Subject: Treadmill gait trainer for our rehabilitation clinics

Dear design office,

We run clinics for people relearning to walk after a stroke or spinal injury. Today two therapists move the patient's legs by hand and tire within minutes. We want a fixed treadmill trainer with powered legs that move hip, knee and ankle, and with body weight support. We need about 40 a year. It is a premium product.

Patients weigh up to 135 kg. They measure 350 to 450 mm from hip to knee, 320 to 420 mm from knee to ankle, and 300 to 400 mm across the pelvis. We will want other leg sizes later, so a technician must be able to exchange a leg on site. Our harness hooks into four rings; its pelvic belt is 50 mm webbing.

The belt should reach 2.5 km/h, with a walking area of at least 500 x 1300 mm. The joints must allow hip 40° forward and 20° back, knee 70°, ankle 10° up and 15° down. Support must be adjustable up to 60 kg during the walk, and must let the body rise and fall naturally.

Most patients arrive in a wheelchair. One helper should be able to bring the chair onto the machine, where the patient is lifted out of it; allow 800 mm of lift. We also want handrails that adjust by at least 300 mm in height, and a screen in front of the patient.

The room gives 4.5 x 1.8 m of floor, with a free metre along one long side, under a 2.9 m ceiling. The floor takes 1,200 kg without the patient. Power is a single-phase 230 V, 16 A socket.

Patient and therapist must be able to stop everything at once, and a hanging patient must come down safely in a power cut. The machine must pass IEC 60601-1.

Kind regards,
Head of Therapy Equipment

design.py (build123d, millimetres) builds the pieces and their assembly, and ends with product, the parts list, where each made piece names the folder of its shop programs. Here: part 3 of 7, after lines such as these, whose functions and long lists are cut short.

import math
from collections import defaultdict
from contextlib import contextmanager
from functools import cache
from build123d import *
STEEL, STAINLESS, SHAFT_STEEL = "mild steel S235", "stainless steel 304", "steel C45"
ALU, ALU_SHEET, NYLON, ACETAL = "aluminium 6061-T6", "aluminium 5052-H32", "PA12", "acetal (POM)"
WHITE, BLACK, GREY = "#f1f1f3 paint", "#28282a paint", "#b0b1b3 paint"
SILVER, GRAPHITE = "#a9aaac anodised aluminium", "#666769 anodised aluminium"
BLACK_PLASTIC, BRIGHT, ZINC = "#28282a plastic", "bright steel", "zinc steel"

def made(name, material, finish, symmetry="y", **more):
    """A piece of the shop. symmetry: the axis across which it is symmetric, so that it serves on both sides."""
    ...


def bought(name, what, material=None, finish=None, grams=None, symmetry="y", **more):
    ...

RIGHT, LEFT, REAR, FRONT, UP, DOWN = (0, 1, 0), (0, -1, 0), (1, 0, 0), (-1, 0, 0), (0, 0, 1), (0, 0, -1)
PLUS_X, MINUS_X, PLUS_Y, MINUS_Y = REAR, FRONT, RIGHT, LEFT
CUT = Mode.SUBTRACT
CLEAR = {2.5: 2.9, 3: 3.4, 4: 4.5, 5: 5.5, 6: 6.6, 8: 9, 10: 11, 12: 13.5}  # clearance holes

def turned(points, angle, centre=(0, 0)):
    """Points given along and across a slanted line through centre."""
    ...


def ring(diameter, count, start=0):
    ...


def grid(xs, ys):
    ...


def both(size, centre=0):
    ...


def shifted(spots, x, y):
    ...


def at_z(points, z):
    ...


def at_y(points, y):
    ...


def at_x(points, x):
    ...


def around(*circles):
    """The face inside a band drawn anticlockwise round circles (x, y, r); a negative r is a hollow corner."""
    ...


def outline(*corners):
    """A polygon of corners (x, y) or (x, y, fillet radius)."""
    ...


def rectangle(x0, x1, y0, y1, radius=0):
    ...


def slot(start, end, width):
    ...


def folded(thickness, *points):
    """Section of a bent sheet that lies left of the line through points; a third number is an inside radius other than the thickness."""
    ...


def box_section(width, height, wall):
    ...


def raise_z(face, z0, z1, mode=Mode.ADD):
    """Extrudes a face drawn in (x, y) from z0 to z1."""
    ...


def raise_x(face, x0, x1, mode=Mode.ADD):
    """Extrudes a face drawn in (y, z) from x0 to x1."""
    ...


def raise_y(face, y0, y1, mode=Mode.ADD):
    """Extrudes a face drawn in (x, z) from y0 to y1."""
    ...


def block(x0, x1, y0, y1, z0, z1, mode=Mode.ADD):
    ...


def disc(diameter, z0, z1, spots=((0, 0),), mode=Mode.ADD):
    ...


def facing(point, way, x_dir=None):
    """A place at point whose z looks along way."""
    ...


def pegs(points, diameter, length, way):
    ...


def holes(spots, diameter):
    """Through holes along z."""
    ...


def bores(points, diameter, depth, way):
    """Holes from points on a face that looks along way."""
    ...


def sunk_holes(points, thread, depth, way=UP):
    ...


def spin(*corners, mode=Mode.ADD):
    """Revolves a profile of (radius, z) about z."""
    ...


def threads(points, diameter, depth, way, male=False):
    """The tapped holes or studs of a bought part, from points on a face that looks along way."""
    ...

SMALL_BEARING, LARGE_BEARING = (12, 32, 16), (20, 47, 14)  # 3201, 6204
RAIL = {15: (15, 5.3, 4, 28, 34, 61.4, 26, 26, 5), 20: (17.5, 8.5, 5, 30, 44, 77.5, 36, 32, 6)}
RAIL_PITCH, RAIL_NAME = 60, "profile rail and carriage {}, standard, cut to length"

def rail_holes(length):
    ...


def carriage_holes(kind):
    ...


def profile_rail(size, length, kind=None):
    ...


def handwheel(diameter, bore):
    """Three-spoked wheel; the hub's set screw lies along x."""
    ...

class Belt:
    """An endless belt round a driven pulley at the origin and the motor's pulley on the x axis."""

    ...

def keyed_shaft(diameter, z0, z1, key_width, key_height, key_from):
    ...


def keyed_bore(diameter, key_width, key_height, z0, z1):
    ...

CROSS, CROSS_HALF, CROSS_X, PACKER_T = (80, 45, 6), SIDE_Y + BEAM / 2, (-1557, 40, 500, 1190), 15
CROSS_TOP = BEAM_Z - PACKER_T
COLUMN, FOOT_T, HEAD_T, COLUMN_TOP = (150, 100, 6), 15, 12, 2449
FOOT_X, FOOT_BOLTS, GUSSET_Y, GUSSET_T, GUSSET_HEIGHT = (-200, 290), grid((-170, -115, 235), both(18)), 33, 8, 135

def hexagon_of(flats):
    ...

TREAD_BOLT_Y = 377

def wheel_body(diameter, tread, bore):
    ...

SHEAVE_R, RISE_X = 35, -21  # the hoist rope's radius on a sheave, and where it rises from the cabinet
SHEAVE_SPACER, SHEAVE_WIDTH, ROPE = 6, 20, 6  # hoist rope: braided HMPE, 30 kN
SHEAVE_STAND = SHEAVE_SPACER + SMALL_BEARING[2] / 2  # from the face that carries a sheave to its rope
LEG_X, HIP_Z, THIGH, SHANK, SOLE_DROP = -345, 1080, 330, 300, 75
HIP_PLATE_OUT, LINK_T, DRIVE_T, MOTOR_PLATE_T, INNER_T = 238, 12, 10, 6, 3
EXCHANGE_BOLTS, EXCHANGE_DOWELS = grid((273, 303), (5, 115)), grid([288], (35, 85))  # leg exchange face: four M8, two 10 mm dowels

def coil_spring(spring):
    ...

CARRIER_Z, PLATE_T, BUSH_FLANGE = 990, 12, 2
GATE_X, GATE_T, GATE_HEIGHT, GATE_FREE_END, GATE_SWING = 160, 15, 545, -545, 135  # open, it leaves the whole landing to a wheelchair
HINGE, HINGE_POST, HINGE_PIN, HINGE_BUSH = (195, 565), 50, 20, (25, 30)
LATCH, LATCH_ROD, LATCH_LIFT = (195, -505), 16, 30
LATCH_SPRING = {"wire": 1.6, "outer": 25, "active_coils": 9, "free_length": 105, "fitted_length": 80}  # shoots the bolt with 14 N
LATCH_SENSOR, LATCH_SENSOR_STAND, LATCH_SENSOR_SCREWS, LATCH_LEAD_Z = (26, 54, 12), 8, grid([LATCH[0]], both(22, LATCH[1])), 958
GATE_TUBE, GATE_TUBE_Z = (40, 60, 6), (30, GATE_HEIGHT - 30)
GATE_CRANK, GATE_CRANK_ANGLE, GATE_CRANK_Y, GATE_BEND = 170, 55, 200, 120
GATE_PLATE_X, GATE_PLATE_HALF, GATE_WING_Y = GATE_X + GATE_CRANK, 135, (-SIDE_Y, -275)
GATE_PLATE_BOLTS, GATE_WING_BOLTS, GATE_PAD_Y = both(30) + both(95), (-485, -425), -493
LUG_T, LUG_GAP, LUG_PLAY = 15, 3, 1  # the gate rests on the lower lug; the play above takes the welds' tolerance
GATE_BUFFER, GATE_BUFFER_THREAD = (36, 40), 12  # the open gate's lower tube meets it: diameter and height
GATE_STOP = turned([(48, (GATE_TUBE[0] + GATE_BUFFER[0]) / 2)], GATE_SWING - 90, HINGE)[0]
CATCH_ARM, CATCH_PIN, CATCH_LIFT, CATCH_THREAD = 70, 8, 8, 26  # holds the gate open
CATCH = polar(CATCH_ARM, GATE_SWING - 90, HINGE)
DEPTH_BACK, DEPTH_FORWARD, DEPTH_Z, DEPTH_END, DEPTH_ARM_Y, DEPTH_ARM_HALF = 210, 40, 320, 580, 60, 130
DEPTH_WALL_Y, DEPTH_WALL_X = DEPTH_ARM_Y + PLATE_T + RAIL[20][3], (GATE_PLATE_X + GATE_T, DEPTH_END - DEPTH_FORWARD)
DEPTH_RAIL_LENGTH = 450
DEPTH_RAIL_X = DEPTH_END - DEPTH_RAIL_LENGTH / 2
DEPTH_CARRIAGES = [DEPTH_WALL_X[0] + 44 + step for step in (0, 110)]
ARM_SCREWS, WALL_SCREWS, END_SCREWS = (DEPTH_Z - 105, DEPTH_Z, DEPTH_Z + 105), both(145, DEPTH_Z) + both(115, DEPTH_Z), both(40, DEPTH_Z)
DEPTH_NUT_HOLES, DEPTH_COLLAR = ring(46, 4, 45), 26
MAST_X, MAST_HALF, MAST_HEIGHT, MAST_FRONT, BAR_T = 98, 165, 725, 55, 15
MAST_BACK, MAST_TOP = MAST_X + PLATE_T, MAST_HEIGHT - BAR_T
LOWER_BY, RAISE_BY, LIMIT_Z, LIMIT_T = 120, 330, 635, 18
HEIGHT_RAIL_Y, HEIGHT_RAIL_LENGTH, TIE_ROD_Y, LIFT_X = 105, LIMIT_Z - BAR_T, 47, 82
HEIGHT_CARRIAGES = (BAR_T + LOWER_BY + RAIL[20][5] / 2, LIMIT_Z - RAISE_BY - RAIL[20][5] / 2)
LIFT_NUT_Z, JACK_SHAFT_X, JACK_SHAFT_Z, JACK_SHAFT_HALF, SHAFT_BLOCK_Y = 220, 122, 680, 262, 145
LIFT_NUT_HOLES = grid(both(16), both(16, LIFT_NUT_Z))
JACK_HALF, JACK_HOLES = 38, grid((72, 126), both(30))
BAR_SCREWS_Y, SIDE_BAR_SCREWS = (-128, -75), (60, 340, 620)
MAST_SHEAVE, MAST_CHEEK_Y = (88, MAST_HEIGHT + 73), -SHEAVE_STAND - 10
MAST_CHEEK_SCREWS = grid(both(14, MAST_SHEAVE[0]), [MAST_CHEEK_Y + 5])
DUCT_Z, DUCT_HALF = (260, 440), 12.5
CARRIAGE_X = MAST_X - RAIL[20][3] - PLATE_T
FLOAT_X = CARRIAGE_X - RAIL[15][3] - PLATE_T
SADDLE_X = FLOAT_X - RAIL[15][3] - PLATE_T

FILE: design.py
FLOAT_Z, FLOAT_TRAVEL, FLOAT_RAIL_Y, FLOAT_RAIL_LENGTH, FLOAT_ROD_X = 170, 40, 60, 252, 42
FLOAT_CARRIAGES = both(FLOAT_RAIL_LENGTH / 2 - FLOAT_TRAVEL - RAIL[15][5] / 2, FLOAT_Z)
FLOAT_STOPS, FLOAT_STOP_SCREWS, FLOAT_LUG = both(FLOAT_RAIL_LENGTH / 2 + BAR_T / 2, FLOAT_Z), both(35) + both(66), 20
WIDTH_Z, WIDTH_HALF, WIDTH_TRAVEL, WIDTH_CARRIAGE_Y = 150, 215, 110, 175
WIDTH_RAILS, WIDTH_SCREWS, WIDTH_SCREW_X = both(45, WIDTH_Z), both(130, WIDTH_Z), SADDLE_X - 14
WIDTH_BLOCK, WIDTH_BLOCK_BOLT, WIDTH_NUT, WIDTH_WHEEL_Y, MOUNT_T = 20, 25, 40, 230, 20
WIDTH_NUT_HOLES = grid(both(12), both(13))
MOUNT_SCREWS = (-40, 0, 40)

# The float hangs from the carriage on four springs, which bear its weight at mid-travel; the counterweight eases the carriage
FLOAT_BOTTOM, FLOAT_TOP = WIDTH_SCREWS[0] - 34, WIDTH_SCREWS[1] + 34
SPRING_BAR_Z, FLOAT_RODS, FLOAT_WIRE = 385, grid([FLOAT_ROD_X], both(18)), 3
EYE_Z, EYE_BORE, EYE_WIRE = 24, 8, 4
EYE_REACH = EYE_Z + EYE_BORE / 2 - FLOAT_WIRE / 2  # to the middle of the hook's wire
FLOAT_SPRING_X, FLOAT_LUG_Y, FLOAT_LUG_EYES, FLOAT_LUG_SCREWS, FLOAT_LUG_HALF = (FLOAT_X + PLATE_T + MAST_FRONT) / 2, 155, both(15), both(28), 36
FLOAT_SPRINGS = [(FLOAT_SPRING_X, y + step) for y in both(FLOAT_LUG_Y) for step in FLOAT_LUG_EYES]
FLOAT_SPRING = {"wire": FLOAT_WIRE, "outer": 24, "active_coils": 62, "free_length": 230, "fitted_length": SPRING_BAR_Z - FLOAT_BOTTOM - FLOAT_LUG - 2 * EYE_REACH}
ROPE_EYE_X = FLOAT_X + PLATE_T / 2


def carriage_spots(size, ys, zs, upright):
    """Screws of the carriages centred at ys, zs; their rails run upright or across."""
    return [(y + (b if upright else a), z + (a if upright else b)) for y, z in grid(ys, zs) for a, b in carriage_holes(RAIL[size])]


HEIGHT_CARRIAGE_HOLES = carriage_spots(20, both(HEIGHT_RAIL_Y), HEIGHT_CARRIAGES, True)
FLOAT_CARRIAGE_HOLES = carriage_spots(15, both(FLOAT_RAIL_Y), FLOAT_CARRIAGES, True)
SADDLE_HOLES = carriage_spots(15, [-WIDTH_CARRIAGE_Y], both(45), False)
DEPTH_CARRIAGE_HOLES = carriage_spots(20, DEPTH_CARRIAGES, [DEPTH_Z], False)
FLOAT_LUG_HOLES = [(y + step, FLOAT_BOTTOM + FLOAT_LUG / 2) for y in both(FLOAT_LUG_Y) for step in FLOAT_LUG_SCREWS]
WIDTH_BLOCK_HOLES = [(y, z + step) for y, z in grid(both(WIDTH_HALF - WIDTH_BLOCK / 2), WIDTH_SCREWS) for step in both(WIDTH_BLOCK_BOLT)]
SHAFT_BLOCK_HOLES = grid(both(SHAFT_BLOCK_Y), both(17, JACK_SHAFT_Z))


@made("Gate plate", ALU, SILVER)
def make_gate_plate():
    with BuildPart() as plate:
        raise_z(rectangle(*both(GATE_PLATE_HALF), 0, GATE_HEIGHT, 6), 0, GATE_T)
        for side in (-1, 1):  # the arms and their rails pass here
            raise_z(rectangle(side * (DEPTH_ARM_Y - 4), side * (DEPTH_WALL_Y - 8), *both(DEPTH_ARM_HALF + 4, DEPTH_Z), 7), 0, GATE_T, CUT)
        holes(grid(GATE_PLATE_BOLTS, GATE_TUBE_Z) + grid(both(DEPTH_WALL_Y + PLATE_T / 2), WALL_SCREWS), CLEAR[6])
        holes([(0, DEPTH_Z)], DEPTH_COLLAR + 2)
        holes(shifted(DEPTH_NUT_HOLES, 0, DEPTH_Z), 5)
    return plate.part


@made("Gate wing", ALU, SILVER, "z")
def make_gate_wing():
    with BuildPart() as plate:
        raise_z(rectangle(*GATE_WING_Y, 0, GATE_HEIGHT, 6), 0, GATE_T)
        holes(grid(GATE_WING_BOLTS, GATE_TUBE_Z), CLEAR[6])
        holes(grid((-450, -410, -370), (360, 430)), 6)  # for accessories
    return plate.part


def gate_corners():
    """The tube's centre line, from the hinge post to the free end."""
    flank = GATE_CRANK_Y + GATE_CRANK / math.tan(math.radians(GATE_CRANK_ANGLE))
    return at_z([(0, HINGE[1] - HINGE_POST / 2), (0, flank), (GATE_CRANK, GATE_CRANK_Y), (GATE_CRANK, -GATE_CRANK_Y), (0, -flank), (0, GATE_FREE_END)], 0)


@made("Gate tube", STEEL, GREY)
def make_gate_tube():
    depth, height, wall = GATE_TUBE
    with BuildPart() as tube:
        with BuildLine() as path:
            FilletPolyline(gate_corners(), radius=GATE_BEND)
        sweep(Plane(gate_corners()[0], x_dir=PLUS_X, z_dir=MINUS_Y) * box_section(*GATE_TUBE), path.line)
        bores([(-depth / 2, side * y, 0) for y in GATE_WING_BOLTS for side in (-1, 1)] + [(GATE_CRANK - depth / 2, y, 0) for y in GATE_PLATE_BOLTS], 6, wall, FRONT)
        bores([(0, HINGE[1] - CATCH_ARM, height / 2)], CATCH_PIN + 1, wall, UP)
        holes([(0, LATCH[1])], LATCH_ROD + 0.3)
    return tube.part


@made("Hinge post", STEEL, GREY)
def make_hinge_post():
    with BuildPart() as post:
        raise_z(rectangle(*both(HINGE_POST / 2), *both(HINGE_POST / 2)), 0, GATE_HEIGHT)
        for z, way in ((0, DOWN), (GATE_HEIGHT, UP)):
            bores([(0, 0, z)], HINGE_BUSH[0], HINGE_BUSH[1] + 10, way)
    return post.part


def flanged_bush(bore, outside, length, flange, thickness):
    """The flange lies on z = 0; both ends have lead-ins."""
    inner, outer = bore / 2 + 0.02, outside / 2
    with BuildPart() as bush:
        spin((inner + 0.5, -length), (outer - 0.5, -length), (outer, 0.5 - length), (outer, 0), (flange / 2, 0), (flange / 2, thickness), (inner + 0.5, thickness), (inner, thickness - 0.5), (inner, 0.5 - length))
    return bush.part


@bought("Hinge bush", "flanged bronze bush 20 x 25 x 30, flange 36 x 3", "bronze", "bronze", 60)
def make_hinge_bush():
    return flanged_bush(HINGE_PIN, *HINGE_BUSH, 36, LUG_GAP - 0.05)


PIN_FLANGE_HOLES, PIN_PLAY = ring(36, 2, 90), 0.04


@made("Hinge pin", SHAFT_STEEL, ZINC)
def make_hinge_pin():
    length, radius = LUG_T + LUG_GAP + HINGE_BUSH[1], (HINGE_PIN - PIN_PLAY) / 2
    with BuildPart() as pin:
        spin((0, -length), (radius - 1, -length), (radius, 1 - length), (radius, 0), (24, 0), (24, 6), (0, 6))
        holes(PIN_FLANGE_HOLES, CLEAR[5])
    return pin.part


def hinge_lug(stop):
    with BuildPart() as lug:
        x, y = HINGE
        ear = (x - 15, y + 84, 15) if stop else (x - 5, y + 72, 15)
        raise_z(outline((COLUMN[0], y - 85), (x + 30, y - 30, 20), (x + 80, y + 50, 20), (x + 55, y + 78, 15), ear, (COLUMN[0], y - 10)), 0, LUG_T)
        holes([HINGE], HINGE_PIN)
        holes(shifted(PIN_FLANGE_HOLES, *HINGE), 5)
        if stop:
            holes([GATE_STOP], GATE_BUFFER_THREAD)
        else:
            holes([CATCH], 16)
    return lug.part


@made("Lower hinge lug", STEEL, WHITE)
def make_lower_hinge_lug():
    return hinge_lug(True)


@made("Upper hinge lug", STEEL, WHITE)
def make_upper_hinge_lug():
    return hinge_lug(False)


@made("Latch keeper", STEEL, WHITE)
def make_latch_keeper():
    with BuildPart() as keeper:
        raise_z(outline((COLUMN[0], LATCH[1] - 38), (LATCH[0] + 27, LATCH[1] - 32, 15), (LATCH[0] + 27, LATCH[1] + 30, 15), (COLUMN[0], LATCH[1] + 30)), 0, LUG_T)
        raise_z(slot(*grid([LATCH[0]], both(6, LATCH[1])), LATCH_ROD + 2), 0, LUG_T, CUT)  # long, for the tolerance between the columns
        holes(LATCH_SENSOR_SCREWS, 4)
    return keeper.part


@bought("Latch sensor", "inductive safety sensor on two feet, 24 V, two outputs, range 4 mm, PL d", "PBT", "#d9d400 plastic", 45)
def make_latch_sensor():
    """Its face, on z = 0, sees the bolt's tip only when that stands right through the keeper."""
    depth, width, height = LATCH_SENSOR
    with BuildPart() as sensor:
        raise_z(rectangle(*both(depth / 2, LATCH[0]), *both(width / 2, LATCH[1]), 4), -height, 0)
        disc(9, 0, LATCH_SENSOR_STAND, LATCH_SENSOR_SCREWS)
        holes(LATCH_SENSOR_SCREWS, CLEAR[4])
    return sensor.part


CATCH_NAME = "indexing bolt with pull knob and lock nut, M16x1.5 x 18, pin 8, stroke 8, with rest position"


@bought("Catch body", CATCH_NAME, "steel", ZINC, 50, threads=threads([(0, 0, -8)], 16, CATCH_THREAD - 8, DOWN, True))
def make_catch_body():
    """With its lock nut, which lies under the hexagon."""
    with BuildPart() as body:
        disc(16, -CATCH_THREAD, 0)
        raise_z(hexagon_of(24), -8, 0)
        raise_z(hexagon_of(19), 0, 8)
        Hole(CATCH_PIN / 2 + 0.03)
    return body.part


@bought("Catch pin", CATCH_NAME, "steel", BLACK_PLASTIC, 35)
def make_catch_pin():
    r, tip = CATCH_PIN / 2, -CATCH_THREAD - CATCH_LIFT
    with BuildPart() as pin:
        spin((0, tip), (r - 0.6, tip), (r, tip + 0.6), (r, 8), (9.5, 8), (9.5, 20, 4), (15.5, 25, 2), (15.5, 37, 7), (0, 37))
    return pin.part


@made("Gate pad", STEEL, WHITE)
def make_gate_pad():
    with BuildPart() as pad:
        raise_z(rectangle(-20, 20, -40, 40, 5), 0, GATE_X - COLUMN[0])
    return pad.part


def dowel(diameter, length):
    with BuildPart() as pin:
        spin((0, 0), (diameter / 2 - 1, 0), (diameter / 2, 1), (diameter / 2, length - 1), (diameter / 2 - 1, length), (0, length))
    return pin.part


@bought("Gate buffer", "polyurethane stop buffer 36 x 35, 90 Shore A, on a steel post M12 with a hexagon recess", "steel", "black rubber", 115,
        threads=threads([(0, 0, 0)], GATE_BUFFER_THREAD, LUG_T, DOWN, True))
def make_gate_buffer():
    """The post's collar lies on z = 0."""
    (diameter, height), stud = GATE_BUFFER, GATE_BUFFER_THREAD / 2
    with BuildPart() as buffer:
        spin((0, -LUG_T), (stud, -LUG_T), (stud, 0), (10, 0), (10, 5), (diameter / 2, 5), (diameter / 2, height, 2), (0, height))
        raise_z(hexagon_of(8), height - 6, height, CUT)
    return buffer.part


@bought("Leg dowel", "ISO2338 10x30")
def make_leg_dowel():
    return dowel(10, 30)


LATCH_FROM, LATCH_TO, LATCH_TIP = -LUG_GAP - LUG_T - 6, 640, (3, 8)  # the tapered tip draws the gate shut


@made("Latch bolt", STAINLESS, BRIGHT)
def make_latch_bolt():
    with BuildPart() as bolt:
        spin((0, LATCH_FROM), (LATCH_ROD / 2 - LATCH_TIP[0], LATCH_FROM), (LATCH_ROD / 2, LATCH_FROM + LATCH_TIP[1]), (LATCH_ROD / 2, LATCH_TO), (0, LATCH_TO))
        bores([(0, 0, LATCH_TO)], 8, 20, UP)
    return bolt.part


@made("Latch spring", "spring steel", ZINC)
def make_latch_spring():
    return coil_spring(LATCH_SPRING)


@bought("Latch handle", "cylindrical handle 26 x 80, M8 stud", "phenolic", BLACK_PLASTIC, 60, threads=threads([(0, 0, 0)], 8, 14, DOWN, True))
def make_latch_handle():
    with BuildPart() as handle:
        spin((0, -14), (4, -14), (4, 0), (10, 0), (13, 80, 8), (0, 80))
    return handle.part


@bought("Latch collar", "set collar 16 x 30 x 12, M5", "steel", ZINC, 45, threads=threads([(15, 0, 6)], 5, 7, PLUS_X))
def make_latch_collar():
    with BuildPart() as collar:
        disc(30, 0, 12)
        Hole(LATCH_ROD / 2)
        bores([(15, 0, 6)], 5, 15, PLUS_X)
    return collar.part


@made("Depth wall", ALU, SILVER, "z")
def make_depth_wall():
    front, rear = DEPTH_WALL_X
    with BuildPart() as wall:
        half = [(front, 160), (front + 40, 160, 20), (rear, 45, 10)]
        raise_z(outline(*[(x, DEPTH_Z + z, *r) for x, z, *r in half], *[(x, DEPTH_Z - z, *r) for x, z, *r in half[::-1]]), 0, PLATE_T)
        holes(DEPTH_CARRIAGE_HOLES, CLEAR[5])
        bores([(front, z, PLATE_T / 2) for z in WALL_SCREWS], 6, 18, MINUS_X)
    return wall.part


@made("Depth end plate", ALU, SILVER)
def make_depth_end_plate():
    with BuildPart() as plate:
        raise_z(rectangle(*both(DEPTH_WALL_Y + PLATE_T + 4), *both(60, DEPTH_Z), 10), 0, PLATE_T)
        holes(grid(both(DEPTH_ARM_Y + PLATE_T / 2), END_SCREWS), CLEAR[6])
        holes([(0, DEPTH_Z)], 16)
    return plate.part

@made("Depth arm", ALU, SILVER, "z")
def make_depth_arm():
    with BuildPart() as arm:
        half = [(MAST_BACK, DEPTH_ARM_HALF), (300, DEPTH_ARM_HALF, 30), (440, 60, 30), (DEPTH_END, 60)]
        raise_z(outline(*[(x, DEPTH_Z + z, *r) for x, z, *r in half], *[(x, DEPTH_Z - z, *r) for x, z, *r in half[::-1]]), 0, PLATE_T)
        holes([(DEPTH_RAIL_X + x, DEPTH_Z) for x in rail_holes(DEPTH_RAIL_LENGTH)], 5)
        bores([(MAST_BACK, z, PLATE_T / 2) for z in ARM_SCREWS], 8, 22, MINUS_X)
        bores([(DEPTH_END, z, PLATE_T / 2) for z in END_SCREWS], 6, 18, PLUS_X)
    return arm.part


@bought("Depth rail", RAIL_NAME.format(20), "bearing steel", "ground steel", 990)
def make_depth_rail():
    return profile_rail(20, DEPTH_RAIL_LENGTH)


@bought("Screw bush", "flanged bronze bush 12 x 16 x 12, flange 22 x 2", "bronze", "bronze", 12)
def make_screw_bush():
    return flanged_bush(12, 16, PLATE_T, 22, BUSH_FLANGE)


DEPTH_SCREW = "lead screw Tr20 x 4 with flanged quick-release nut, whose sprung half nut lifts by a pull knob, and stop collar, end machined"
DEPTH_NUT, RELEASE_X, RELEASE_BOSS, RELEASE_LIFT = (36, 34), 22, 36, 4  # with the knob lifted, the mast slides back by hand in one stroke for the gate to open
CRANK_X = DEPTH_END + PLATE_T + 0.1
CRANK_HUB, CRANK_STUD, CRANK_THREAD = 26, 18, 22  # the hub stops the mast toward the rear: a lock nut on the screw's M12 end backs it and sets the end play
DEPTH_SCREW_END = CRANK_X + CRANK_HUB + CRANK_STUD


@bought("Depth screw", DEPTH_SCREW, "steel", BRIGHT, 995, threads=threads([(0, 0, DEPTH_SCREW_END - CRANK_THREAD)], 12, CRANK_THREAD, UP, True))
def make_depth_screw():
    with BuildPart() as screw:
        tip = DEPTH_WALL_X[0] - DEPTH_BACK
        disc(DEPTH_COLLAR, tip - 10, tip)
        disc(20, tip, DEPTH_END - 2.05)
        disc(12, DEPTH_END - 2.05, DEPTH_SCREW_END)
    return screw.part


@bought("Depth nut", DEPTH_SCREW, "bronze", "bronze", 330)
def make_depth_nut():
    with BuildPart() as nut:
        disc(58, 0, 8)
        disc(DEPTH_NUT[0], 8, DEPTH_NUT[1])
        pegs([(0, 0, RELEASE_X)], 16, RELEASE_BOSS, PLUS_Y)
        bores([(0, RELEASE_BOSS, RELEASE_X)], 8.06, RELEASE_BOSS, PLUS_Y)
        Hole(10.05)
        holes(DEPTH_NUT_HOLES, CLEAR[5])
    return nut.part


@bought("Depth release", DEPTH_SCREW, "steel", BLACK_PLASTIC, 40)
def make_depth_release():
    top = RELEASE_BOSS + 36
    with BuildPart() as knob:
        spin((0, 10.1), (4, 10.1), (4, RELEASE_BOSS), (8, RELEASE_BOSS), (8, top - 17, 4), (15, top - 12, 2), (15, top, 7), (0, top))
    return knob.part


MARKER, MARKER_SCREW, MARKER_SLIT = (40, 15), (14.5, 6, 7.5), 1.6


@bought("Depth marker", "slit clamping collar, threaded Tr20 x 4, 40 x 15", "steel", ZINC, 100, threads=threads([(MARKER_SCREW[0], -MARKER_SLIT / 2, MARKER_SCREW[2])], 6, 11, PLUS_Y))
def make_depth_marker():
    """Run up to the nut and clamped, it stops the mast at the patient's depth when that is slid forward again."""
    x, seat, z = MARKER_SCREW
    with BuildPart() as collar:
        disc(MARKER[0], 0, MARKER[1])
        block(0, MARKER[0] / 2, *both(MARKER_SLIT / 2), 0, MARKER[1], CUT)
        for d, end in ((6, -MARKER[0] / 2), (CLEAR[6], 0), (10.5, seat)):
            bores([(x, MARKER[0] / 2, z)], d, MARKER[0] / 2 - end, PLUS_Y)
        Hole(10)
    return collar.part


@bought("Crank", "crank handle 90, bore 12, revolving grip", "cast iron", BLACK, 280, threads=threads([(-14, 0, 10)], 5, 8, MINUS_X))
def make_crank():
    with BuildPart() as crank:
        disc(28, 0, CRANK_HUB)
        raise_z(around((0, 0, 13), (90, 0, 9)), 16, CRANK_HUB)
        disc(20, CRANK_HUB, 85, [(90, 0)])
        Hole(6)
        bores([(-14, 0, 10)], 5, 14, MINUS_X)
    return crank.part


@made("Mast plate", ALU, SILVER)
def make_mast_plate():
    with BuildPart() as plate:
        half, floor = JACK_HALF + 3, LIMIT_Z + LIMIT_T - 4
        notch = [(half, MAST_TOP), (half, floor, 7), (-half, floor, 7), (-half, MAST_TOP)]
        raise_z(outline((-MAST_HALF, 0), (MAST_HALF, 0), (MAST_HALF, MAST_TOP), *notch, (-MAST_HALF, MAST_TOP)), 0, PLATE_T)
        holes(grid(both(HEIGHT_RAIL_Y), [(BAR_T + LIMIT_Z) / 2 + z for z in rail_holes(HEIGHT_RAIL_LENGTH)]), 5)
        holes(grid(both(DEPTH_ARM_Y + PLATE_T / 2), ARM_SCREWS), CLEAR[8])
        holes(grid([side * y for y in BAR_SCREWS_Y for side in (-1, 1)], (BAR_T / 2, LIMIT_Z + LIMIT_T / 2)) + grid(both(MAST_HALF - PLATE_T / 2), SIDE_BAR_SCREWS), CLEAR[5])
        holes(SHAFT_BLOCK_HOLES, 4)
        bores([(y, MAST_TOP, PLATE_T / 2) for y in both(60) + both(110)], 6, 16, PLUS_Y)
    return plate.part


@made("Mast side bar", ALU, SILVER, "z")
def make_mast_side_bar():
    with BuildPart() as bar:
        raise_z(rectangle(MAST_FRONT, MAST_X, 0, MAST_TOP), 0, PLATE_T)
        bores([(MAST_X, z, PLATE_T / 2) for z in SIDE_BAR_SCREWS], 5, 14, PLUS_X)
    return bar.part


@made("Mast bottom bar", ALU, SILVER)
def make_mast_bottom_bar():
    with BuildPart() as bar:
        raise_z(outline((LIFT_X - 12, -140, 4), (MAST_X, -140), (MAST_X, 140), (LIFT_X - 12, 140, 4)), 0, BAR_T)
        holes(grid([LIFT_X], both(TIE_ROD_Y)), CLEAR[6])
        holes([(LIFT_X, 0)], 16)
        bores([(MAST_X, side * y, BAR_T / 2) for y in BAR_SCREWS_Y for side in (-1, 1)], 5, 14, PLUS_X)
    return bar.part


@made("Mast limit bar", ALU, SILVER, "z")
def make_mast_limit_bar():
    with BuildPart() as bar:
        raise_z(outline((LIFT_X - 12, -140, 4), (MAST_X, -140), (MAST_X, -30), (LIFT_X - 12, -30, 4)), 0, LIMIT_T)
        holes([(LIFT_X, -TIE_ROD_Y)], CLEAR[6])
        bores([(MAST_X, y, LIMIT_T / 2) for y in BAR_SCREWS_Y], 5, 14, PLUS_X)
    return bar.part


MAST_ROPE_BACK = MAST_SHEAVE[0] + 66
CONDUIT, CONDUIT_SEAT, CONDUIT_STOP = 10, 12, 14


@bought("Conduit stop", "Bowden conduit ferrule for 10 mm conduit, spigot 12", "brass", "brass", 14)
def make_conduit_stop():
    with BuildPart() as ferrule:
        disc(CONDUIT_SEAT, -5, 0)
        disc(16, 0, CONDUIT_STOP)
        Hole(ROPE / 2 + 0.5)
        disc(CONDUIT + 0.2, 4, CONDUIT_STOP, mode=CUT)
    return ferrule.part


@made("Mast top bar", ALU, SILVER)
def make_mast_top_bar():
    with BuildPart() as bar:
        raise_z(outline((MAST_FRONT, -MAST_HALF, 3), (MAST_BACK, -MAST_HALF, 3), (MAST_BACK, -60, 10), (MAST_ROPE_BACK + 14, -18, 8), (MAST_ROPE_BACK + 14, 18, 8), (MAST_BACK, 60, 10), (MAST_BACK, MAST_HALF, 3), (MAST_FRONT, MAST_HALF, 3)), 0, BAR_T)
        holes(grid([MAST_X + PLATE_T / 2], both(60) + both(110)) + JACK_HOLES, CLEAR[6])
        holes([(MAST_ROPE_BACK, 0)], CONDUIT_SEAT)
        sunk_holes(at_z(MAST_CHEEK_SCREWS, 0), 5, BAR_T, DOWN)
    return bar.part


@made("Mast cheek", ALU, SILVER)
def make_mast_cheek():
    with BuildPart() as cheek:
        raise_z(outline((-25, MAST_HEIGHT - MAST_SHEAVE[1]), (25, MAST_HEIGHT - MAST_SHEAVE[1]), (25, 78, 14), (-25, 78, 14)), 0, 10)
        Hole(CLEAR[12] / 2)
        bores([(x - MAST_SHEAVE[0], MAST_HEIGHT - MAST_SHEAVE[1], 5) for x, _ in MAST_CHEEK_SCREWS], 5, 15, MINUS_Y)
    return cheek.part


SHEAVE_BORE, SHEAVE_RIM, SHEAVE_GROOVE, SHEAVE_PRESS = 26, 4, ROPE + 1, 0.08


def sheave(pitch_radius):
    """The groove's middle lies at half the width; the bearing is pressed in from above."""
    rim, middle, groove, (_, seat, width) = pitch_radius + SHEAVE_RIM, SHEAVE_WIDTH / 2, SHEAVE_GROOVE / 2, SMALL_BEARING
    floor, radius = middle - width / 2, (seat - SHEAVE_PRESS) / 2
    with BuildPart() as wheel:
        spin((SHEAVE_BORE / 2, 0), (rim, 0), (rim, SHEAVE_WIDTH), (radius + 0.5, SHEAVE_WIDTH), (radius, SHEAVE_WIDTH - 0.5), (radius, floor), (SHEAVE_BORE / 2, floor))
        revolve(Plane.XZ * slot((pitch_radius + groove - ROPE / 2, middle), (rim + 5, middle), 2 * groove), Axis.Z, mode=CUT)
    return wheel.part


@made("Mast sheave", ACETAL, BLACK_PLASTIC)
def make_mast_sheave():
    return sheave(MAST_ROPE_BACK - MAST_SHEAVE[0])


@made("Sheave", ACETAL, "#6a6a6c plastic")
def make_sheave():
    return sheave(SHEAVE_R)


KEEPER_T, KEEPER_WIDTH, KEEPER_GAP = 2, 24, 1.5


@made("Rope keeper", STEEL, ZINC)
def make_rope_keeper():
    """Its two ears stand closer to the sheave's rim than the rope is thick"""
    reach, top = SHEAVE_R + SHEAVE_RIM + KEEPER_GAP + KEEPER_T, SHEAVE_STAND + SHEAVE_WIDTH / 2
    with BuildPart() as keeper:
        raise_y(folded(KEEPER_T, (-reach, top), (-reach, 0), (reach, 0), (reach, top)), *both(KEEPER_WIDTH / 2))
        Hole(12.5 / 2)
    return keeper.part


@made("Tie rod", STAINLESS, BRIGHT)
def make_tie_rod():
    with BuildPart() as rod:
        disc(16, BAR_T, LIMIT_Z)
        bores([(0, 0, BAR_T)], 6, 16, DOWN)
        bores([(0, 0, LIMIT_Z)], 6, 16, UP)
    return rod.part


@bought("Height rail", RAIL_NAME.format(20), "bearing steel", "ground steel", 1370)
def make_height_rail():
    return profile_rail(20, HEIGHT_RAIL_LENGTH)


JACK = "crossed helical gearbox 1 to 1 with lead screw Tr20 x 4 and bronze block nut, 5 kN, shaft through both sides"
JACK_BOTTOM = LIMIT_Z + LIMIT_T + 3


@bought("Jack housing", JACK, "aluminium", "grey steel", 900, threads=threads(at_z(JACK_HOLES, MAST_TOP), 6, 12, UP))
def make_jack_housing():
    with BuildPart() as housing:
        raise_z(rectangle(56, 140, *both(JACK_HALF), 6), JACK_BOTTOM, MAST_TOP)
        bores([(LIFT_X, 0, JACK_BOTTOM)], 20.1, 45, DOWN)
        bores([(JACK_SHAFT_X, JACK_HALF, JACK_SHAFT_Z)], 12.1, 2 * JACK_HALF, PLUS_Y)
        bores([(JACK_SHAFT_X, 15, JACK_SHAFT_Z)], 30.2, 30, PLUS_Y)
        bores([(LIFT_X, 0, JACK_SHAFT_Z - 6)], 49.8, 12, DOWN)
        block(LIFT_X, JACK_SHAFT_X, -6, 6, JACK_SHAFT_Z - 6, JACK_SHAFT_Z + 6, CUT)
        bores(at_z(JACK_HOLES, MAST_TOP), 6, 12, UP)
    return housing.part


@bought("Jack screw", JACK, "steel", BRIGHT, 1500)
def make_jack_screw():
    with BuildPart() as screw:
        disc(12, 3, BAR_T + 2.05)
        disc(20, BAR_T + 2.05, JACK_BOTTOM + 44.9)
        disc(49.6, JACK_SHAFT_Z - 5.9, JACK_SHAFT_Z + 5.9)
    return screw.part


@bought("Jack shaft", JACK, "steel", BRIGHT, 520)
def make_jack_shaft():
    with BuildPart() as shaft:
        disc(12, *both(JACK_SHAFT_HALF))
        disc(30, -14.9, 14.9)
    return shaft.part


@bought("Jack nut", JACK, "bronze", "bronze", 430, threads=threads(at_x(LIFT_NUT_HOLES, MAST_X - RAIL[20][3]), 6, 12, FRONT))
def make_jack_nut():
    with BuildPart() as nut:
        block(MAST_X - RAIL[20][3], MAST_X - 2, -23, 23, *both(25, LIFT_NUT_Z))
        bores([(LIFT_X, 0, LIFT_NUT_Z + 25)], 20.1, 50, UP)
        bores(at_x(LIFT_NUT_HOLES, MAST_X - RAIL[20][3]), 6, 12, FRONT)
    return nut.part


@made("Shaft block", ACETAL, BLACK_PLASTIC)
def make_shaft_block():
    """A plain bearing for the handwheel shaft, which runs along z."""
    with BuildPart() as part:
        raise_z(rectangle(MAST_BACK - JACK_SHAFT_X, 12, -24, 24, 2), 0, 20)
        Hole(6.05)
        bores([(12, y, 10) for y in both(17)], CLEAR[4], 24, PLUS_X)
    return part.part


@bought("Large handwheel", "spoked handwheel 100, bore 12, phenolic", "phenolic", BLACK_PLASTIC, 160, threads=threads([(14, 0, 6)], 5, 8, PLUS_X))
def make_large_handwheel():
    return handwheel(100, 12)


@bought("Small handwheel", "spoked handwheel 76, bore 12, phenolic", "phenolic", BLACK_PLASTIC, 110, threads=threads([(14, 0, 6)], 5, 8, PLUS_X))
def make_small_handwheel():
    return handwheel(76, 12)


@bought("Cable duct", "cable duct 25 x 32, self-adhesive", "PVC", BLACK_PLASTIC, 70)
def make_cable_duct():
    with BuildPart() as duct:
        block(-16, 16, *both(DUCT_HALF), *DUCT_Z)
        block(-14, 14, *both(DUCT_HALF - 2), *DUCT_Z, CUT)
    return duct.part


@made("Carriage plate", ALU, SILVER)
def make_carriage_plate():
    with BuildPart() as plate:
        raise_z(rectangle(-132, 132, FLOAT_STOPS[0] - 10, FLOAT_STOPS[1] + 10, 8), 0, PLATE_T)
        holes(HEIGHT_CARRIAGE_HOLES, CLEAR[5])
        sunk_holes(at_z(grid(FLOAT_STOP_SCREWS, FLOAT_STOPS), PLATE_T), 5, PLATE_T)
        sunk_holes(at_z(LIFT_NUT_HOLES, 0), 6, PLATE_T, DOWN)
        holes(grid(both(FLOAT_RAIL_Y), [FLOAT_Z + z for z in rail_holes(FLOAT_RAIL_LENGTH)]), 4)
    return plate.part


@bought("Float rail", RAIL_NAME.format(15), "bearing steel", "ground steel", 365)
def make_float_rail():
    return profile_rail(15, FLOAT_RAIL_LENGTH)


@made("Float stop", ALU, SILVER)
def make_float_stop():
    with BuildPart() as stop:
        raise_z(outline((FLOAT_X + PLATE_T + 2, -78, 3), (CARRIAGE_X, -78), (CARRIAGE_X, 78), (FLOAT_X + PLATE_T + 2, 78, 3)), *both(BAR_T / 2))
        holes(FLOAT_RODS, CLEAR[6])
        bores([(CARRIAGE_X, y, 0) for y in FLOAT_STOP_SCREWS], 5, 17, PLUS_X)
    return stop.part


@made("Float rod", STAINLESS, BRIGHT)
def make_float_rod():
    """Stands on the upper stop and carries the spring bar."""
    ends = (FLOAT_STOPS[1] + BAR_T / 2, SPRING_BAR_Z)
    with BuildPart() as rod:
        disc(16, *ends)
        for z, way in zip(ends, (DOWN, UP)):
            bores([(0, 0, z)], 6, 18, way)
    return rod.part


@made("Spring bar", ALU, SILVER)
def make_spring_bar():
    (x, y), front, rear = FLOAT_SPRINGS[-1], FLOAT_X + PLATE_T + 2, MAST_FRONT - 2
    with BuildPart() as bar:
        half = [(rear, y + 12, 4), (front, y + 12, 4), (front, 40, 20), (ROPE_EYE_X - 10, 12, 8)]
        raise_z(outline(*half, *[(a, -b, r) for a, b, r in half[::-1]]), 0, BAR_T)
        holes(FLOAT_RODS, CLEAR[6])
        holes(FLOAT_SPRINGS + [(ROPE_EYE_X, 0)], 6)
    return bar.part


@made("Float lug", ALU, SILVER)
def make_float_lug():
    with BuildPart() as lug:
        raise_z(outline((FLOAT_X + PLATE_T, -FLOAT_LUG_HALF), (MAST_FRONT - 3, -FLOAT_LUG_HALF, 6), (MAST_FRONT - 3, FLOAT_LUG_HALF, 6), (FLOAT_X + PLATE_T, FLOAT_LUG_HALF)), *both(FLOAT_LUG / 2))
        holes(grid([FLOAT_SPRING_X], FLOAT_LUG_EYES), 6)
        bores([(FLOAT_X + PLATE_T, y, 0) for y in FLOAT_LUG_SCREWS], 5, 16, MINUS_X)
    return lug.part


@made("Float spring", "spring steel", "blackened steel")
def make_float_spring():
    return coil_spring(FLOAT_SPRING)


@made("Float plate", ALU, SILVER)
def make_float_plate():
    with BuildPart() as plate:
        raise_z(rectangle(*both(WIDTH_HALF), FLOAT_BOTTOM, FLOAT_TOP, 4), 0, PLATE_T)
        for y, z in grid(both(130), both(100, WIDTH_Z)):
            raise_z(rectangle(*both(42, y), *both(28, z), 10), 0, PLATE_T, CUT)
        sunk_holes(at_z(FLOAT_CARRIAGE_HOLES, 0), 4, PLATE_T, DOWN)
        holes(FLOAT_LUG_HOLES, CLEAR[5])
        holes(WIDTH_BLOCK_HOLES, 5)
        holes(grid(rail_holes(2 * WIDTH_HALF), WIDTH_RAILS), 4)
    return plate.part


@bought("Rope eye", "eye bolt M6 x 12", "stainless steel", BRIGHT, 30, threads=threads([(0, 0, 0)], 6, 12, DOWN, True))
def make_rope_eye():
    with BuildPart() as eye:
        disc(6, -12, 0)
        disc(12, 0, 6)
        with Locations(facing((0, 0, 16), PLUS_X)):
            Torus(10, 3)
    return eye.part


@bought("Spring eye", "anchor eye bolt for extension springs M6 x 28, eye 8, with lock nut", "steel", ZINC, 12, threads=threads([(0, 0, 0)], 6, 12, DOWN, True))
def make_spring_eye():
    with BuildPart() as eye:
        spin((0, -12), (3, -12), (3, EYE_Z - 11), (1.5, EYE_Z - 6), (0, EYE_Z - 6))
        raise_z(hexagon_of(10), 0, 5)
        with Locations(facing((0, 0, EYE_Z), PLUS_X)):
            Torus((EYE_BORE + EYE_WIRE) / 2, EYE_WIRE / 2)
    return eye.part


@bought("Width rail", RAIL_NAME.format(15), "bearing steel", "ground steel", 620)
def make_width_rail():
    return profile_rail(15, 2 * WIDTH_HALF)


WIDTH_INSIDE = WIDTH_HALF - WIDTH_BLOCK - BUSH_FLANGE
WIDTH_NUT_Y = WIDTH_INSIDE - WIDTH_NUT / 2


@made("Saddle", ALU, SILVER)
def make_saddle():
    """About the middle between its rails; turned over, it serves the right leg."""
    inner, near, far, top = WIDTH_CARRIAGE_Y - 42, WIDTH_NUT_Y - 18, WIDTH_NUT_Y + 18, WIDTH_SCREWS[1] - WIDTH_Z + 20
    with BuildPart() as saddle:
        raise_z(outline((-HIP_PLATE_OUT, -75, 3), (-inner, -75, 8), (-inner, 75, 8), (-near, 100, 8), (-near, top, 4), (-far, top, 4), (-far, 75, 8), (-HIP_PLATE_OUT, 75, 3)), 0, PLATE_T)
        holes(SADDLE_HOLES, CLEAR[4])
        holes(shifted(WIDTH_NUT_HOLES, -WIDTH_NUT_Y, top - 20), 4)
        holes(grid([MOUNT_T / 2 - HIP_PLATE_OUT], MOUNT_SCREWS), CLEAR[8])
    return saddle.part


@made("Hip mount", ALU, SILVER, "z")
def make_hip_mount():
    """Drawn about the hip's axis."""
    back, middle = SADDLE_X - LEG_X, CARRIER_Z + WIDTH_Z - HIP_Z
    with BuildPart() as mount:
        raise_z(outline((back - 60, middle - 75, 10), (back, middle - 75), (back, middle + 75), (back - 60, middle + 75, 10)), 0, MOUNT_T)
        holes(EXCHANGE_BOLTS, 8)
        holes(EXCHANGE_DOWELS, 10)
        bores([(back, middle + z, MOUNT_T / 2) for z in MOUNT_SCREWS], 8, 22, PLUS_X)
    return mount.part


@made("Width block", ALU, SILVER, "z")
def make_width_block():
    """The screw runs along z."""
    with BuildPart() as part:
        back, wing = FLOAT_X - WIDTH_SCREW_X, WIDTH_BLOCK_BOLT + 7
        half = [(-16, 16, 12), (back - 10, 16, 4), (back - 10, wing), (back, wing)]
        raise_z(outline(*half, *[(x, -y, *r) for x, y, *r in half[::-1]]), 0, WIDTH_BLOCK)
        Hole(8)
        bores([(back, y, WIDTH_BLOCK / 2) for y in both(WIDTH_BLOCK_BOLT)], CLEAR[5], 10, PLUS_X)
    return part.part


WIDTH_SCREW = "lead screw Tr16 x 4 with bronze block nut and stop collar, ends machined"


@bought("Width screw", WIDTH_SCREW, "steel", BRIGHT, 700)
def make_width_screw():
    """Along z; the nut works on the positive side."""
    inner = WIDTH_NUT_Y - WIDTH_NUT / 2 - WIDTH_TRAVEL
    with BuildPart() as screw:
        disc(12, *both(WIDTH_WHEEL_Y + 22))
        disc(16, *both(WIDTH_INSIDE - 0.05))
        disc(24, inner - 10, inner)
    return screw.part


@bought("Width nut", WIDTH_SCREW, "bronze", "bronze", 260)
def make_width_nut():
    with BuildPart() as nut:
        block(-13, 14, -18, 18, *both(WIDTH_NUT / 2))
        Hole(8.05)
        bores(at_x([(b, a) for a, b in WIDTH_NUT_HOLES], 14), CLEAR[4], 27, PLUS_X)
    return nut.part


# ======================================================================================================
# Treadmill
# ======================================================================================================
WALK_Z, WALK_HALF, WALK_T, ROLLER, ROLLER_WALL, ROLLER_HALF = 250, 280, 2.5, 90, 5, 285
ROLLER_X, AXLE, AXLE_HALF, AXLE_SLEEVE = (-1190, 510), 20, 356, (26, 2.5)
ROLLER_Z = WALK_Z - WALK_T - ROLLER / 2
TRAY_T, TRAY_X, TRAY_HALF, TRAY_LIP = 4, (-1560, -1020), 398, 45
TREAD_Z = CROSS_TOP + TRAY_T
DECK_X, DECK_HALF, DECK_T, FELT_T, SLIDER_T = (-1138, 458), 365, 19, 1.5, 2
TREAD_TOP = WALK_Z - WALK_T - SLIDER_T - FELT_T - DECK_T
TREAD_WEB, TREAD_T, TREAD_X = 330, 3, (-1290, 570)
DECK_SCREWS = grid((-960, -500, -40, 420), [350])
TREAD_BOLTS_X = [x + 10 for x in CROSS_X[1:3]]
TRAY_RAIL_BOLTS, HOOD_SCREWS = grid((-1265, -1060), both(TREAD_BOLT_Y)), grid((-1500, -1080), [133])
TAKE_UP, TAKE_UP_BLOCK, AXLE_BOLT_Y = 42, 12, 345
AXLE_PLAY = 0.04  # before plating, which leaves a sliding seat for the standing inner rings
HUB_LIP, HUB_DEPTH, HUB_BORE, HUB_PLAY, HUB_HOLES = 3, 22, 40, 0.2, ring(64, 4)
TREAD_BELT = Belt(8, 80, 36, 20, 30)
TREAD_BELT_Y = -(ROLLER_HALF + HUB_LIP + 20)
TREAD_MOTOR = (ROLLER_X[0] - TREAD_BELT.centres, ROLLER_Z)
TREAD_FLANGE_Y, MOTOR_BRACKET_T = TREAD_BELT_Y + 28, 6
TREAD_MOTOR_HOLES, BRACKET_FOOT_HOLES = ring(100, 4, 45), grid(both(62), [36])
ROLLER_TAKE_UP = (20, 6)  # the front roller tensions the walking belt, and the motor follows it on its slots; the rear one tracks
HOOD_HALF, HOOD_T, CHEEK_T = 398, 4, 25
HOOD_LINE = [(-1580, TREAD_Z), (-1513, 342, 12), (-1244, 451, 466), (-1015, 272)]
HOOD_RECESS = (-335, -45, 190)
CHEEK_BEVEL, CHEEK_PANEL, CHEEK_PANEL_DEPTH = 8, [(-1345, 272, 7), (-990, 272, 7), (-990, 410, 7), (-1307, 410, 7)], 4
SEAT_X, SEAT_HALF, SEAT_Z, SEAT_T, SEAT_POST, SEAT_POSTS = (-1340, -1020), 295, 433, 24, 30, grid([-1295], both(200))
SEAT_SCREWS = grid(both(110, sum(SEAT_X) / 2), both(240))
SEAT_PAN_TOP = SEAT_Z - SEAT_T
FOOT_RAIL, FOOT_RAIL_TOP, FOOT_RAIL_X = (290, 423), 271, (-1008, 562)
SKID_Y, SKID_WHEEL = 355, (-1395, 42)
INLET_X, TRANSFORMER_AT, TRANSFORMER_HEIGHT, FILTER_AT, BELT_DRIVE_AT = -1538, (-1420, 235), 105, (-1462, -352), (-1470, 40)
TRAY_EARTH = (-1495, -130, TREAD_Z)
SEAT_BAR, SEAT_ARM, SEAT_ARM_X = (60, 15), (40, 15), (-1320, -1060)


def tread_rail(side):
    with BuildPart() as rail:
        points = [(side * 390, TREAD_Z), (side * TREAD_WEB, TREAD_Z), (side * TREAD_WEB, TREAD_TOP), (side * DECK_HALF, TREAD_TOP)]
        raise_x(folded(TREAD_T, *points[::-side]), *TREAD_X)
        for x, way, reach in zip(ROLLER_X, (-1, 1), ROLLER_TAKE_UP):  # the axles are drawn outward along these slots
            raise_y(slot((x - way * 12, ROLLER_Z), (x + way * reach, ROLLER_Z), AXLE + 0.2), *both(5, side * TREAD_WEB), CUT)
        bores([(x, side * y, TREAD_TOP) for x, y in DECK_SCREWS], CLEAR[6], TREAD_T, UP)
        bores(at_z(grid(TREAD_BOLTS_X, [side * TREAD_BOLT_Y]), TREAD_Z), CLEAR[6], TREAD_T, DOWN)
        bores(at_z([(x, y) for x, y in TRAY_RAIL_BOLTS if y * side > 0], TREAD_Z), CLEAR[8], TREAD_T, DOWN)
    return rail.part


@made("Left tread rail", STEEL, BLACK)
def make_left_tread_rail():
    return tread_rail(-1)


@made("Right tread rail", STEEL, BLACK)
def make_right_tread_rail():
    return tread_rail(1)


BAFFLE_X, BAFFLE_GAP = -1122, 5


@made("Belt baffle", STEEL, BLACK)
def make_belt_baffle():
    """Keeps fingers from the roller's toothed belt: it fills the gaps round the walking belt's lower run."""
    low, edge = TREAD_Z + 2, -WALK_HALF - BAFFLE_GAP
    under, over = both(WALK_T / 2 + BAFFLE_GAP, ROLLER_Z - (ROLLER + WALK_T) / 2)
    with BuildPart() as baffle:
        raise_z(outline((-TREAD_WEB, low), (-190, low, 4), (-190, under, 4), (edge, under, 4), (edge, over, 4), (-190, over, 4), (-190, TREAD_TOP - 3, 4), (-TREAD_WEB, TREAD_TOP - 3)), 0, TREAD_T)
    return baffle.part


@made("Take-up block", STEEL, BLACK)
def make_take_up_block():
    with BuildPart() as part:
        raise_z(rectangle(TREAD_WEB + TREAD_T - AXLE_BOLT_Y, 14, -15, 15), 0, TAKE_UP_BLOCK)
        Hole(CLEAR[8] / 2)
    return part.part


@made("Roller tube", STEEL, ZINC)
def make_roller_tube():
    with BuildPart() as tube:
        disc(ROLLER, *both(ROLLER_HALF))
        Hole(ROLLER / 2 - ROLLER_WALL)
    return tube.part


@made("Roller hub", STEEL, ZINC)
def make_roller_hub():
    """The tube ends on z = 0."""
    _, seat, width = LARGE_BEARING
    plug, seat = (ROLLER - HUB_PLAY) / 2 - ROLLER_WALL, seat / 2 - 0.01
    with BuildPart() as hub:
        spin((HUB_BORE / 2, -HUB_DEPTH), (plug - 1, -HUB_DEPTH), (plug, 1 - HUB_DEPTH), (plug, 0), (ROLLER / 2 - 1, 0), (ROLLER / 2 - 1, HUB_LIP), (seat + 0.5, HUB_LIP), (seat, HUB_LIP - 0.5), (seat, HUB_LIP - width), (HUB_BORE / 2, HUB_LIP - width))
        holes(HUB_HOLES, 6)
    return hub.part


@made("Roller axle", SHAFT_STEEL, ZINC)
def make_roller_axle():
    with BuildPart() as axle:
        disc(AXLE - AXLE_PLAY, *both(AXLE_HALF))
        bores([(AXLE / 2, 0, z) for z in both(AXLE_BOLT_Y)], 8, AXLE, PLUS_X)
    return axle.part


@made("Axle sleeve", STEEL, ZINC)
def make_axle_sleeve():
    with BuildPart() as sleeve:
        disc(AXLE_SLEEVE[0], 0, TREAD_WEB - ROLLER_HALF - HUB_LIP)
        Hole(AXLE_SLEEVE[0] / 2 - AXLE_SLEEVE[1])
    return sleeve.part


def deck_layer(thickness):
    with BuildPart() as layer:
        raise_z(rectangle(*DECK_X, *both(DECK_HALF), 5), 0, thickness)
        holes([(x, side * y) for x, y in DECK_SCREWS for side in (-1, 1)], 7)
    return layer.part


@made("Deck", "plywood", "#2a2a2a paint")
def make_deck():
    return deck_layer(DECK_T)


@made("Deck felt", "felt", "grey felt")
def make_deck_felt():
    return deck_layer(FELT_T)


@made("Deck slider", "phenolic laminate", "#28282a plastic")
def make_deck_slider():
    """Phenolic running face, kept waxed with treadmill lubricant: the belt slides on it with a friction of about 0.15."""
    return deck_layer(SLIDER_T)


@bought("Walking belt", "endless treadmill belt 560 x 3690, three plies, rubber faced", "rubber", "#303032 rubber", 6200, flexible=True)
def make_walking_belt():
    with BuildPart() as belt:
        ends = [(x, ROLLER_Z) for x in ROLLER_X]
        raise_y(slot(*ends, ROLLER + 2 * WALK_T), *both(WALK_HALF))
        raise_y(slot(*ends, ROLLER), *both(WALK_HALF), CUT)
    return belt.part


FOOT_RAIL_OUTLINE = [(FOOT_RAIL[0], WALK_Z - WALK_T), (DECK_HALF + 30, WALK_Z - WALK_T), (DECK_HALF + 30, 205), (FOOT_RAIL[1], 205), (FOOT_RAIL[1], FOOT_RAIL_TOP - 6), (FOOT_RAIL[1] - 6, FOOT_RAIL_TOP), (FOOT_RAIL[0] + 8, FOOT_RAIL_TOP), (FOOT_RAIL[0], FOOT_RAIL_TOP - 10)]
FOOT_RAIL_HOLLOWS = [[(300, 251), (340, 251), (340, 267), (300, 267)], [(360, 251), (399, 251), (399, 209), (419, 209), (419, 263), (415, 267), (360, 267)]]


def foot_rail(side):
    with BuildPart() as rail:
        raise_x(outline(*[(side * y, z) for y, z in FOOT_RAIL_OUTLINE]), *FOOT_RAIL_X)
        for hollow in FOOT_RAIL_HOLLOWS:
            raise_x(outline(*[(side * y, z) for y, z in hollow]), *FOOT_RAIL_X, CUT)
        sunk_holes([(x, side * y, FOOT_RAIL_TOP) for x, y in DECK_SCREWS], 6, 30)
    return rail.part


@made("Left foot rail", "aluminium 6063-T6", BLACK)
def make_left_foot_rail():
    return foot_rail(-1)


@made("Right foot rail", "aluminium 6063-T6", BLACK)
def make_right_foot_rail():
    return foot_rail(1)


UNIT_EAR = 4


def unit_ears(length):
    return grid(both(length / 2 + 6), [0])


def cased_unit(length, width, height, sockets=2):
    """An electrical unit in its case: it stands on z = 0 by two ears along x, keyed sockets on top."""
    with BuildPart() as unit:
        raise_z(rectangle(*both(length / 2), *both(width / 2), 2), 0, height)
        raise_z(rectangle(*both(length / 2 + 12), -8, 8, 3), 0, UNIT_EAR)
        holes(unit_ears(length), CLEAR[4])
        for k in range(sockets):
            block(*both(length / (2.8 * sockets), length * ((k + 0.5) / sockets - 0.5)), -6, 6, height - 8, height, CUT)
    return unit.part


FILTER, BELT_DRIVE, SERVO_DRIVE = (90, 55, 45), (70, 140, 130), (150, 40, 130)


@made("Motor tray", STEEL, BLACK)
def make_motor_tray():
    with BuildPart() as tray:
        raise_x(folded(TRAY_T, (-TRAY_HALF, CROSS_TOP + TRAY_LIP), (-TRAY_HALF, CROSS_TOP), (TRAY_HALF, CROSS_TOP), (TRAY_HALF, CROSS_TOP + TRAY_LIP)), *TRAY_X)
        holes(grid([CROSS_X[0] + 10], both(TREAD_BOLT_Y)), CLEAR[6])
        holes(TRAY_RAIL_BOLTS + [TRANSFORMER_AT] + shifted(BRACKET_FOOT_HOLES, TREAD_MOTOR[0], TREAD_FLANGE_Y), CLEAR[8])
        for k in range(6):  # cool air for the transformer and the drive
            raise_z(slot((-1410, 18 * k + 10), (-1340, 18 * k + 10), 7), CROSS_TOP, TREAD_Z, CUT)
        holes(shifted(unit_ears(FILTER[0]), *FILTER_AT) + shifted(unit_ears(BELT_DRIVE[0]), *BELT_DRIVE_AT), 4)
        holes(SEAT_POSTS, CLEAR[12])
        bores(at_y(HOOD_SCREWS, TRAY_HALF), 4, 2 * TRAY_HALF, RIGHT)
    return tray.part


@made("Skid", STEEL, BLACK, "z")
def make_skid():
    with BuildPart() as skid:
        raise_z(outline((-1430, CROSS_TOP), (-1430, 26, 16), (-1360, 26, 10), (-1030, 52, 14), (-1030, CROSS_TOP)), 0, GUSSET_T)
        holes([SKID_WHEEL], 8)
    return skid.part


@bought("Skid wheel", "wheel 80 x 24, nylon, bore 8", "PA6", BLACK_PLASTIC, 90)
def make_skid_wheel():
    return wheel_body(80, 24, 8.1)


@made("Tread pad", "rubber", "black rubber", "z")
def make_tread_pad():
    with BuildPart() as pad:
        raise_z(rectangle(-40, 20, -40, 13, 4), 0, TRAY_T)
        Hole(CLEAR[6] / 2)
    return pad.part


@made("Motor bracket", STEEL, BLACK)
def make_motor_bracket():
    """About the motor's axis in x and its flange in y; it slides on its slots to tension the toothed belt."""
    top, (front, rear) = ROLLER_Z + 52, (-88, 96)
    with BuildPart() as bracket:
        raise_x(folded(MOTOR_BRACKET_T, (-MOTOR_BRACKET_T, top), (-MOTOR_BRACKET_T, TREAD_Z, 8), (56, TREAD_Z)), front, rear)
        raise_y(outline((front, TREAD_Z), (rear, TREAD_Z), (rear, TREAD_Z + 45, 8), (55, top, 8), (-55, top, 8), (front, TREAD_Z + 45, 8)), -10, 60, Mode.INTERSECT)
        bores([(0, 0, ROLLER_Z)], 60.5, MOTOR_BRACKET_T, RIGHT)
        bores(at_y(shifted(TREAD_MOTOR_HOLES, 0, ROLLER_Z), 0), CLEAR[6], MOTOR_BRACKET_T, RIGHT)
        for x, y in BRACKET_FOOT_HOLES:
            raise_z(slot((x - 12, y), (x + ROLLER_TAKE_UP[0] + 2, y), CLEAR[8]), TREAD_Z, TREAD_Z + MOTOR_BRACKET_T, CUT)
    return bracket.part


BELT_MOTOR = "AC servo motor 1 kW 200 V with planetary gearbox 10 to 1, 30 N m, 85 peak, absolute encoder"


@bought("Belt motor", BELT_MOTOR, "aluminium", BLACK, 6440, threads=threads(at_z(TREAD_MOTOR_HOLES, 0), 6, 12, UP))
def make_belt_motor():
    with BuildPart() as motor:
        raise_z(rectangle(-45, 45, -45, 45, 6), -14, 0)
        disc(88, -100, -14)
        raise_z(rectangle(-40, 40, -40, 40, 10), -240, -100)
        disc(60, 0, 4)
        disc(20.1, -90, 4, mode=CUT)
        bores(at_z(TREAD_MOTOR_HOLES, 0), 6, 12, UP)
    return motor.part


@bought("Belt motor shaft", BELT_MOTOR, "steel", BRIGHT, 360)
def make_belt_motor_shaft():
    return keyed_shaft(20, -89.9, 56, 6, 2.5, 12)


@bought("Belt motor pulley", "timing pulley HTD 8M, 20 teeth, 30 mm belt, one flange, bore 20, keyway", "steel", "blackened steel", 420, threads=threads([(-19, 0, 51)], 5, 9, MINUS_X))
def make_belt_motor_pulley():
    with BuildPart() as pulley:
        TREAD_BELT.pulley(TREAD_BELT.driver, 28, open_below=True)
        disc(38, 45, 57)
        keyed_bore(20, 6, 2.5, 0, 57)
        bores([(-19, 0, 51)], 5, 19, MINUS_X)
    return pulley.part


@bought("Roller pulley", "timing pulley HTD 8M, 36 teeth, 30 mm belt, bored 48, four bolt holes", "aluminium 6061", "aluminium", 380)
def make_roller_pulley():
    with BuildPart() as pulley:
        disc(84, 0, 3)
        TREAD_BELT.pulley(TREAD_BELT.driven, 20)
        Hole(24)
        disc(76, 10, 40, mode=CUT)
        holes(HUB_HOLES, CLEAR[6])
    return pulley.part


@bought("Roller belt", "timing belt HTD 8M, 30 wide, endless, 640 long", "rubber", "black rubber", 110, flexible=True)
def make_roller_belt():
    return TREAD_BELT.solid()


@bought("Transformer", "medical isolating transformer, toroidal, 230 V 2300 VA, with thermal fuse", "copper", "#2c2c30 plastic", 17000)
def make_transformer():
    with BuildPart() as core:
        spin((4.5, 0), (98, 0, 10), (98, TRANSFORMER_HEIGHT, 14), (4.5, TRANSFORMER_HEIGHT))
    return core.part


@bought("Line filter", "medical line filter 250 V 16 A", "steel", ZINC, 400)
def make_line_filter():
    return cased_unit(*FILTER)

@bought("Belt drive", "servo drive 1 kW, 230 V 8 A, 17 A peak, EtherCAT, safe torque off", "aluminium", BLACK_PLASTIC, 1600)
def make_belt_drive():
    return cased_unit(*BELT_DRIVE, 3)


INLET_AT, INLET, OUTLET_AT, OUTLET = (-196, 150), (36, 56), (-290, 150), (33, 44)


@made("Inlet panel", STEEL, BLACK)
def make_inlet_panel():
    with BuildPart() as panel:
        raise_z(rectangle(HOOD_RECESS[0] - 15, HOOD_RECESS[1] + 15, TREAD_Z, HOOD_RECESS[2] + 25), 0, TRAY_T)
        for (y, z), (width, height) in ((INLET_AT, INLET), (OUTLET_AT, OUTLET)):
            raise_z(rectangle(*both(width / 2, y), *both(height / 2, z)), 0, TRAY_T, CUT)
    return panel.part


def snap_in(width, height):
    """Adds the flange, body and barbs of a panel unit."""
    barb, flank = width / 2 + 0.6, width / 2 - 0.1
    raise_z(rectangle(*both(width / 2 + 3), *both(height / 2 + 3), 2), -3, 0)
    block(*both(flank), *both(height / 2 - 0.1), 0, 28)
    raise_y(outline((-barb, TRAY_T), (barb, TRAY_T), (flank, 10), (-flank, 10)), -4, 4)


@bought("Mains inlet", "mains inlet IEC 60320 C20 with two-pole breaker switch, 250 V 16 A, snap-in", "PA6", "#3c3c3e plastic", 60)
def make_mains_inlet():
    with BuildPart() as inlet:
        snap_in(*INLET)
        block(-14.5, 14.5, -25, -4, -3, 14, CUT)
        block(-10, 10, 4, 20, -6, -3)
    return inlet.part


@bought("Screen outlet", "appliance outlet IEC 60320 F with two fuses T 1 A, 250 V, snap-in", "PA6", "#3c3c3e plastic", 30)
def make_screen_outlet():
    with BuildPart() as outlet:
        snap_in(*OUTLET)
        block(-12, 12, -18, -2, -3, 14, CUT)
        block(-12, 12, 6, 18, -4, -3)
    return outlet.part


@made("Hood skin", "ABS", BLACK_PLASTIC)
def make_hood_skin():
    with BuildPart() as skin:
        raise_y(folded(HOOD_T, *HOOD_LINE[:0:-1], (HOOD_LINE[0][0] + 0.3, TREAD_Z + 2)), *both(HOOD_HALF))
        slope = math.degrees(math.atan2(HOOD_LINE[1][1] - TREAD_Z - 2, HOOD_LINE[1][0] - HOOD_LINE[0][0] - 0.3))
        raise_y(outline(*turned([(-5, -10), (HOOD_RECESS[2] - TREAD_Z, -10), (HOOD_RECESS[2] - TREAD_Z, 5), (-5, 5)], slope, HOOD_LINE[0])), *HOOD_RECESS[:2], CUT)
        centre = skin.faces().filter_by(GeomType.CYLINDER).sort_by(SortBy.AREA)[-1].axis_of_rotation.position
        for x, y in SEAT_POSTS:
            raise_y(outline((centre.X, centre.Z), (x + SEAT_POST / 2 + 6, 420), (x - SEAT_POST / 2 - 2, 420)), *both(SEAT_POST / 2 + 2, y), CUT)
    return skin.part
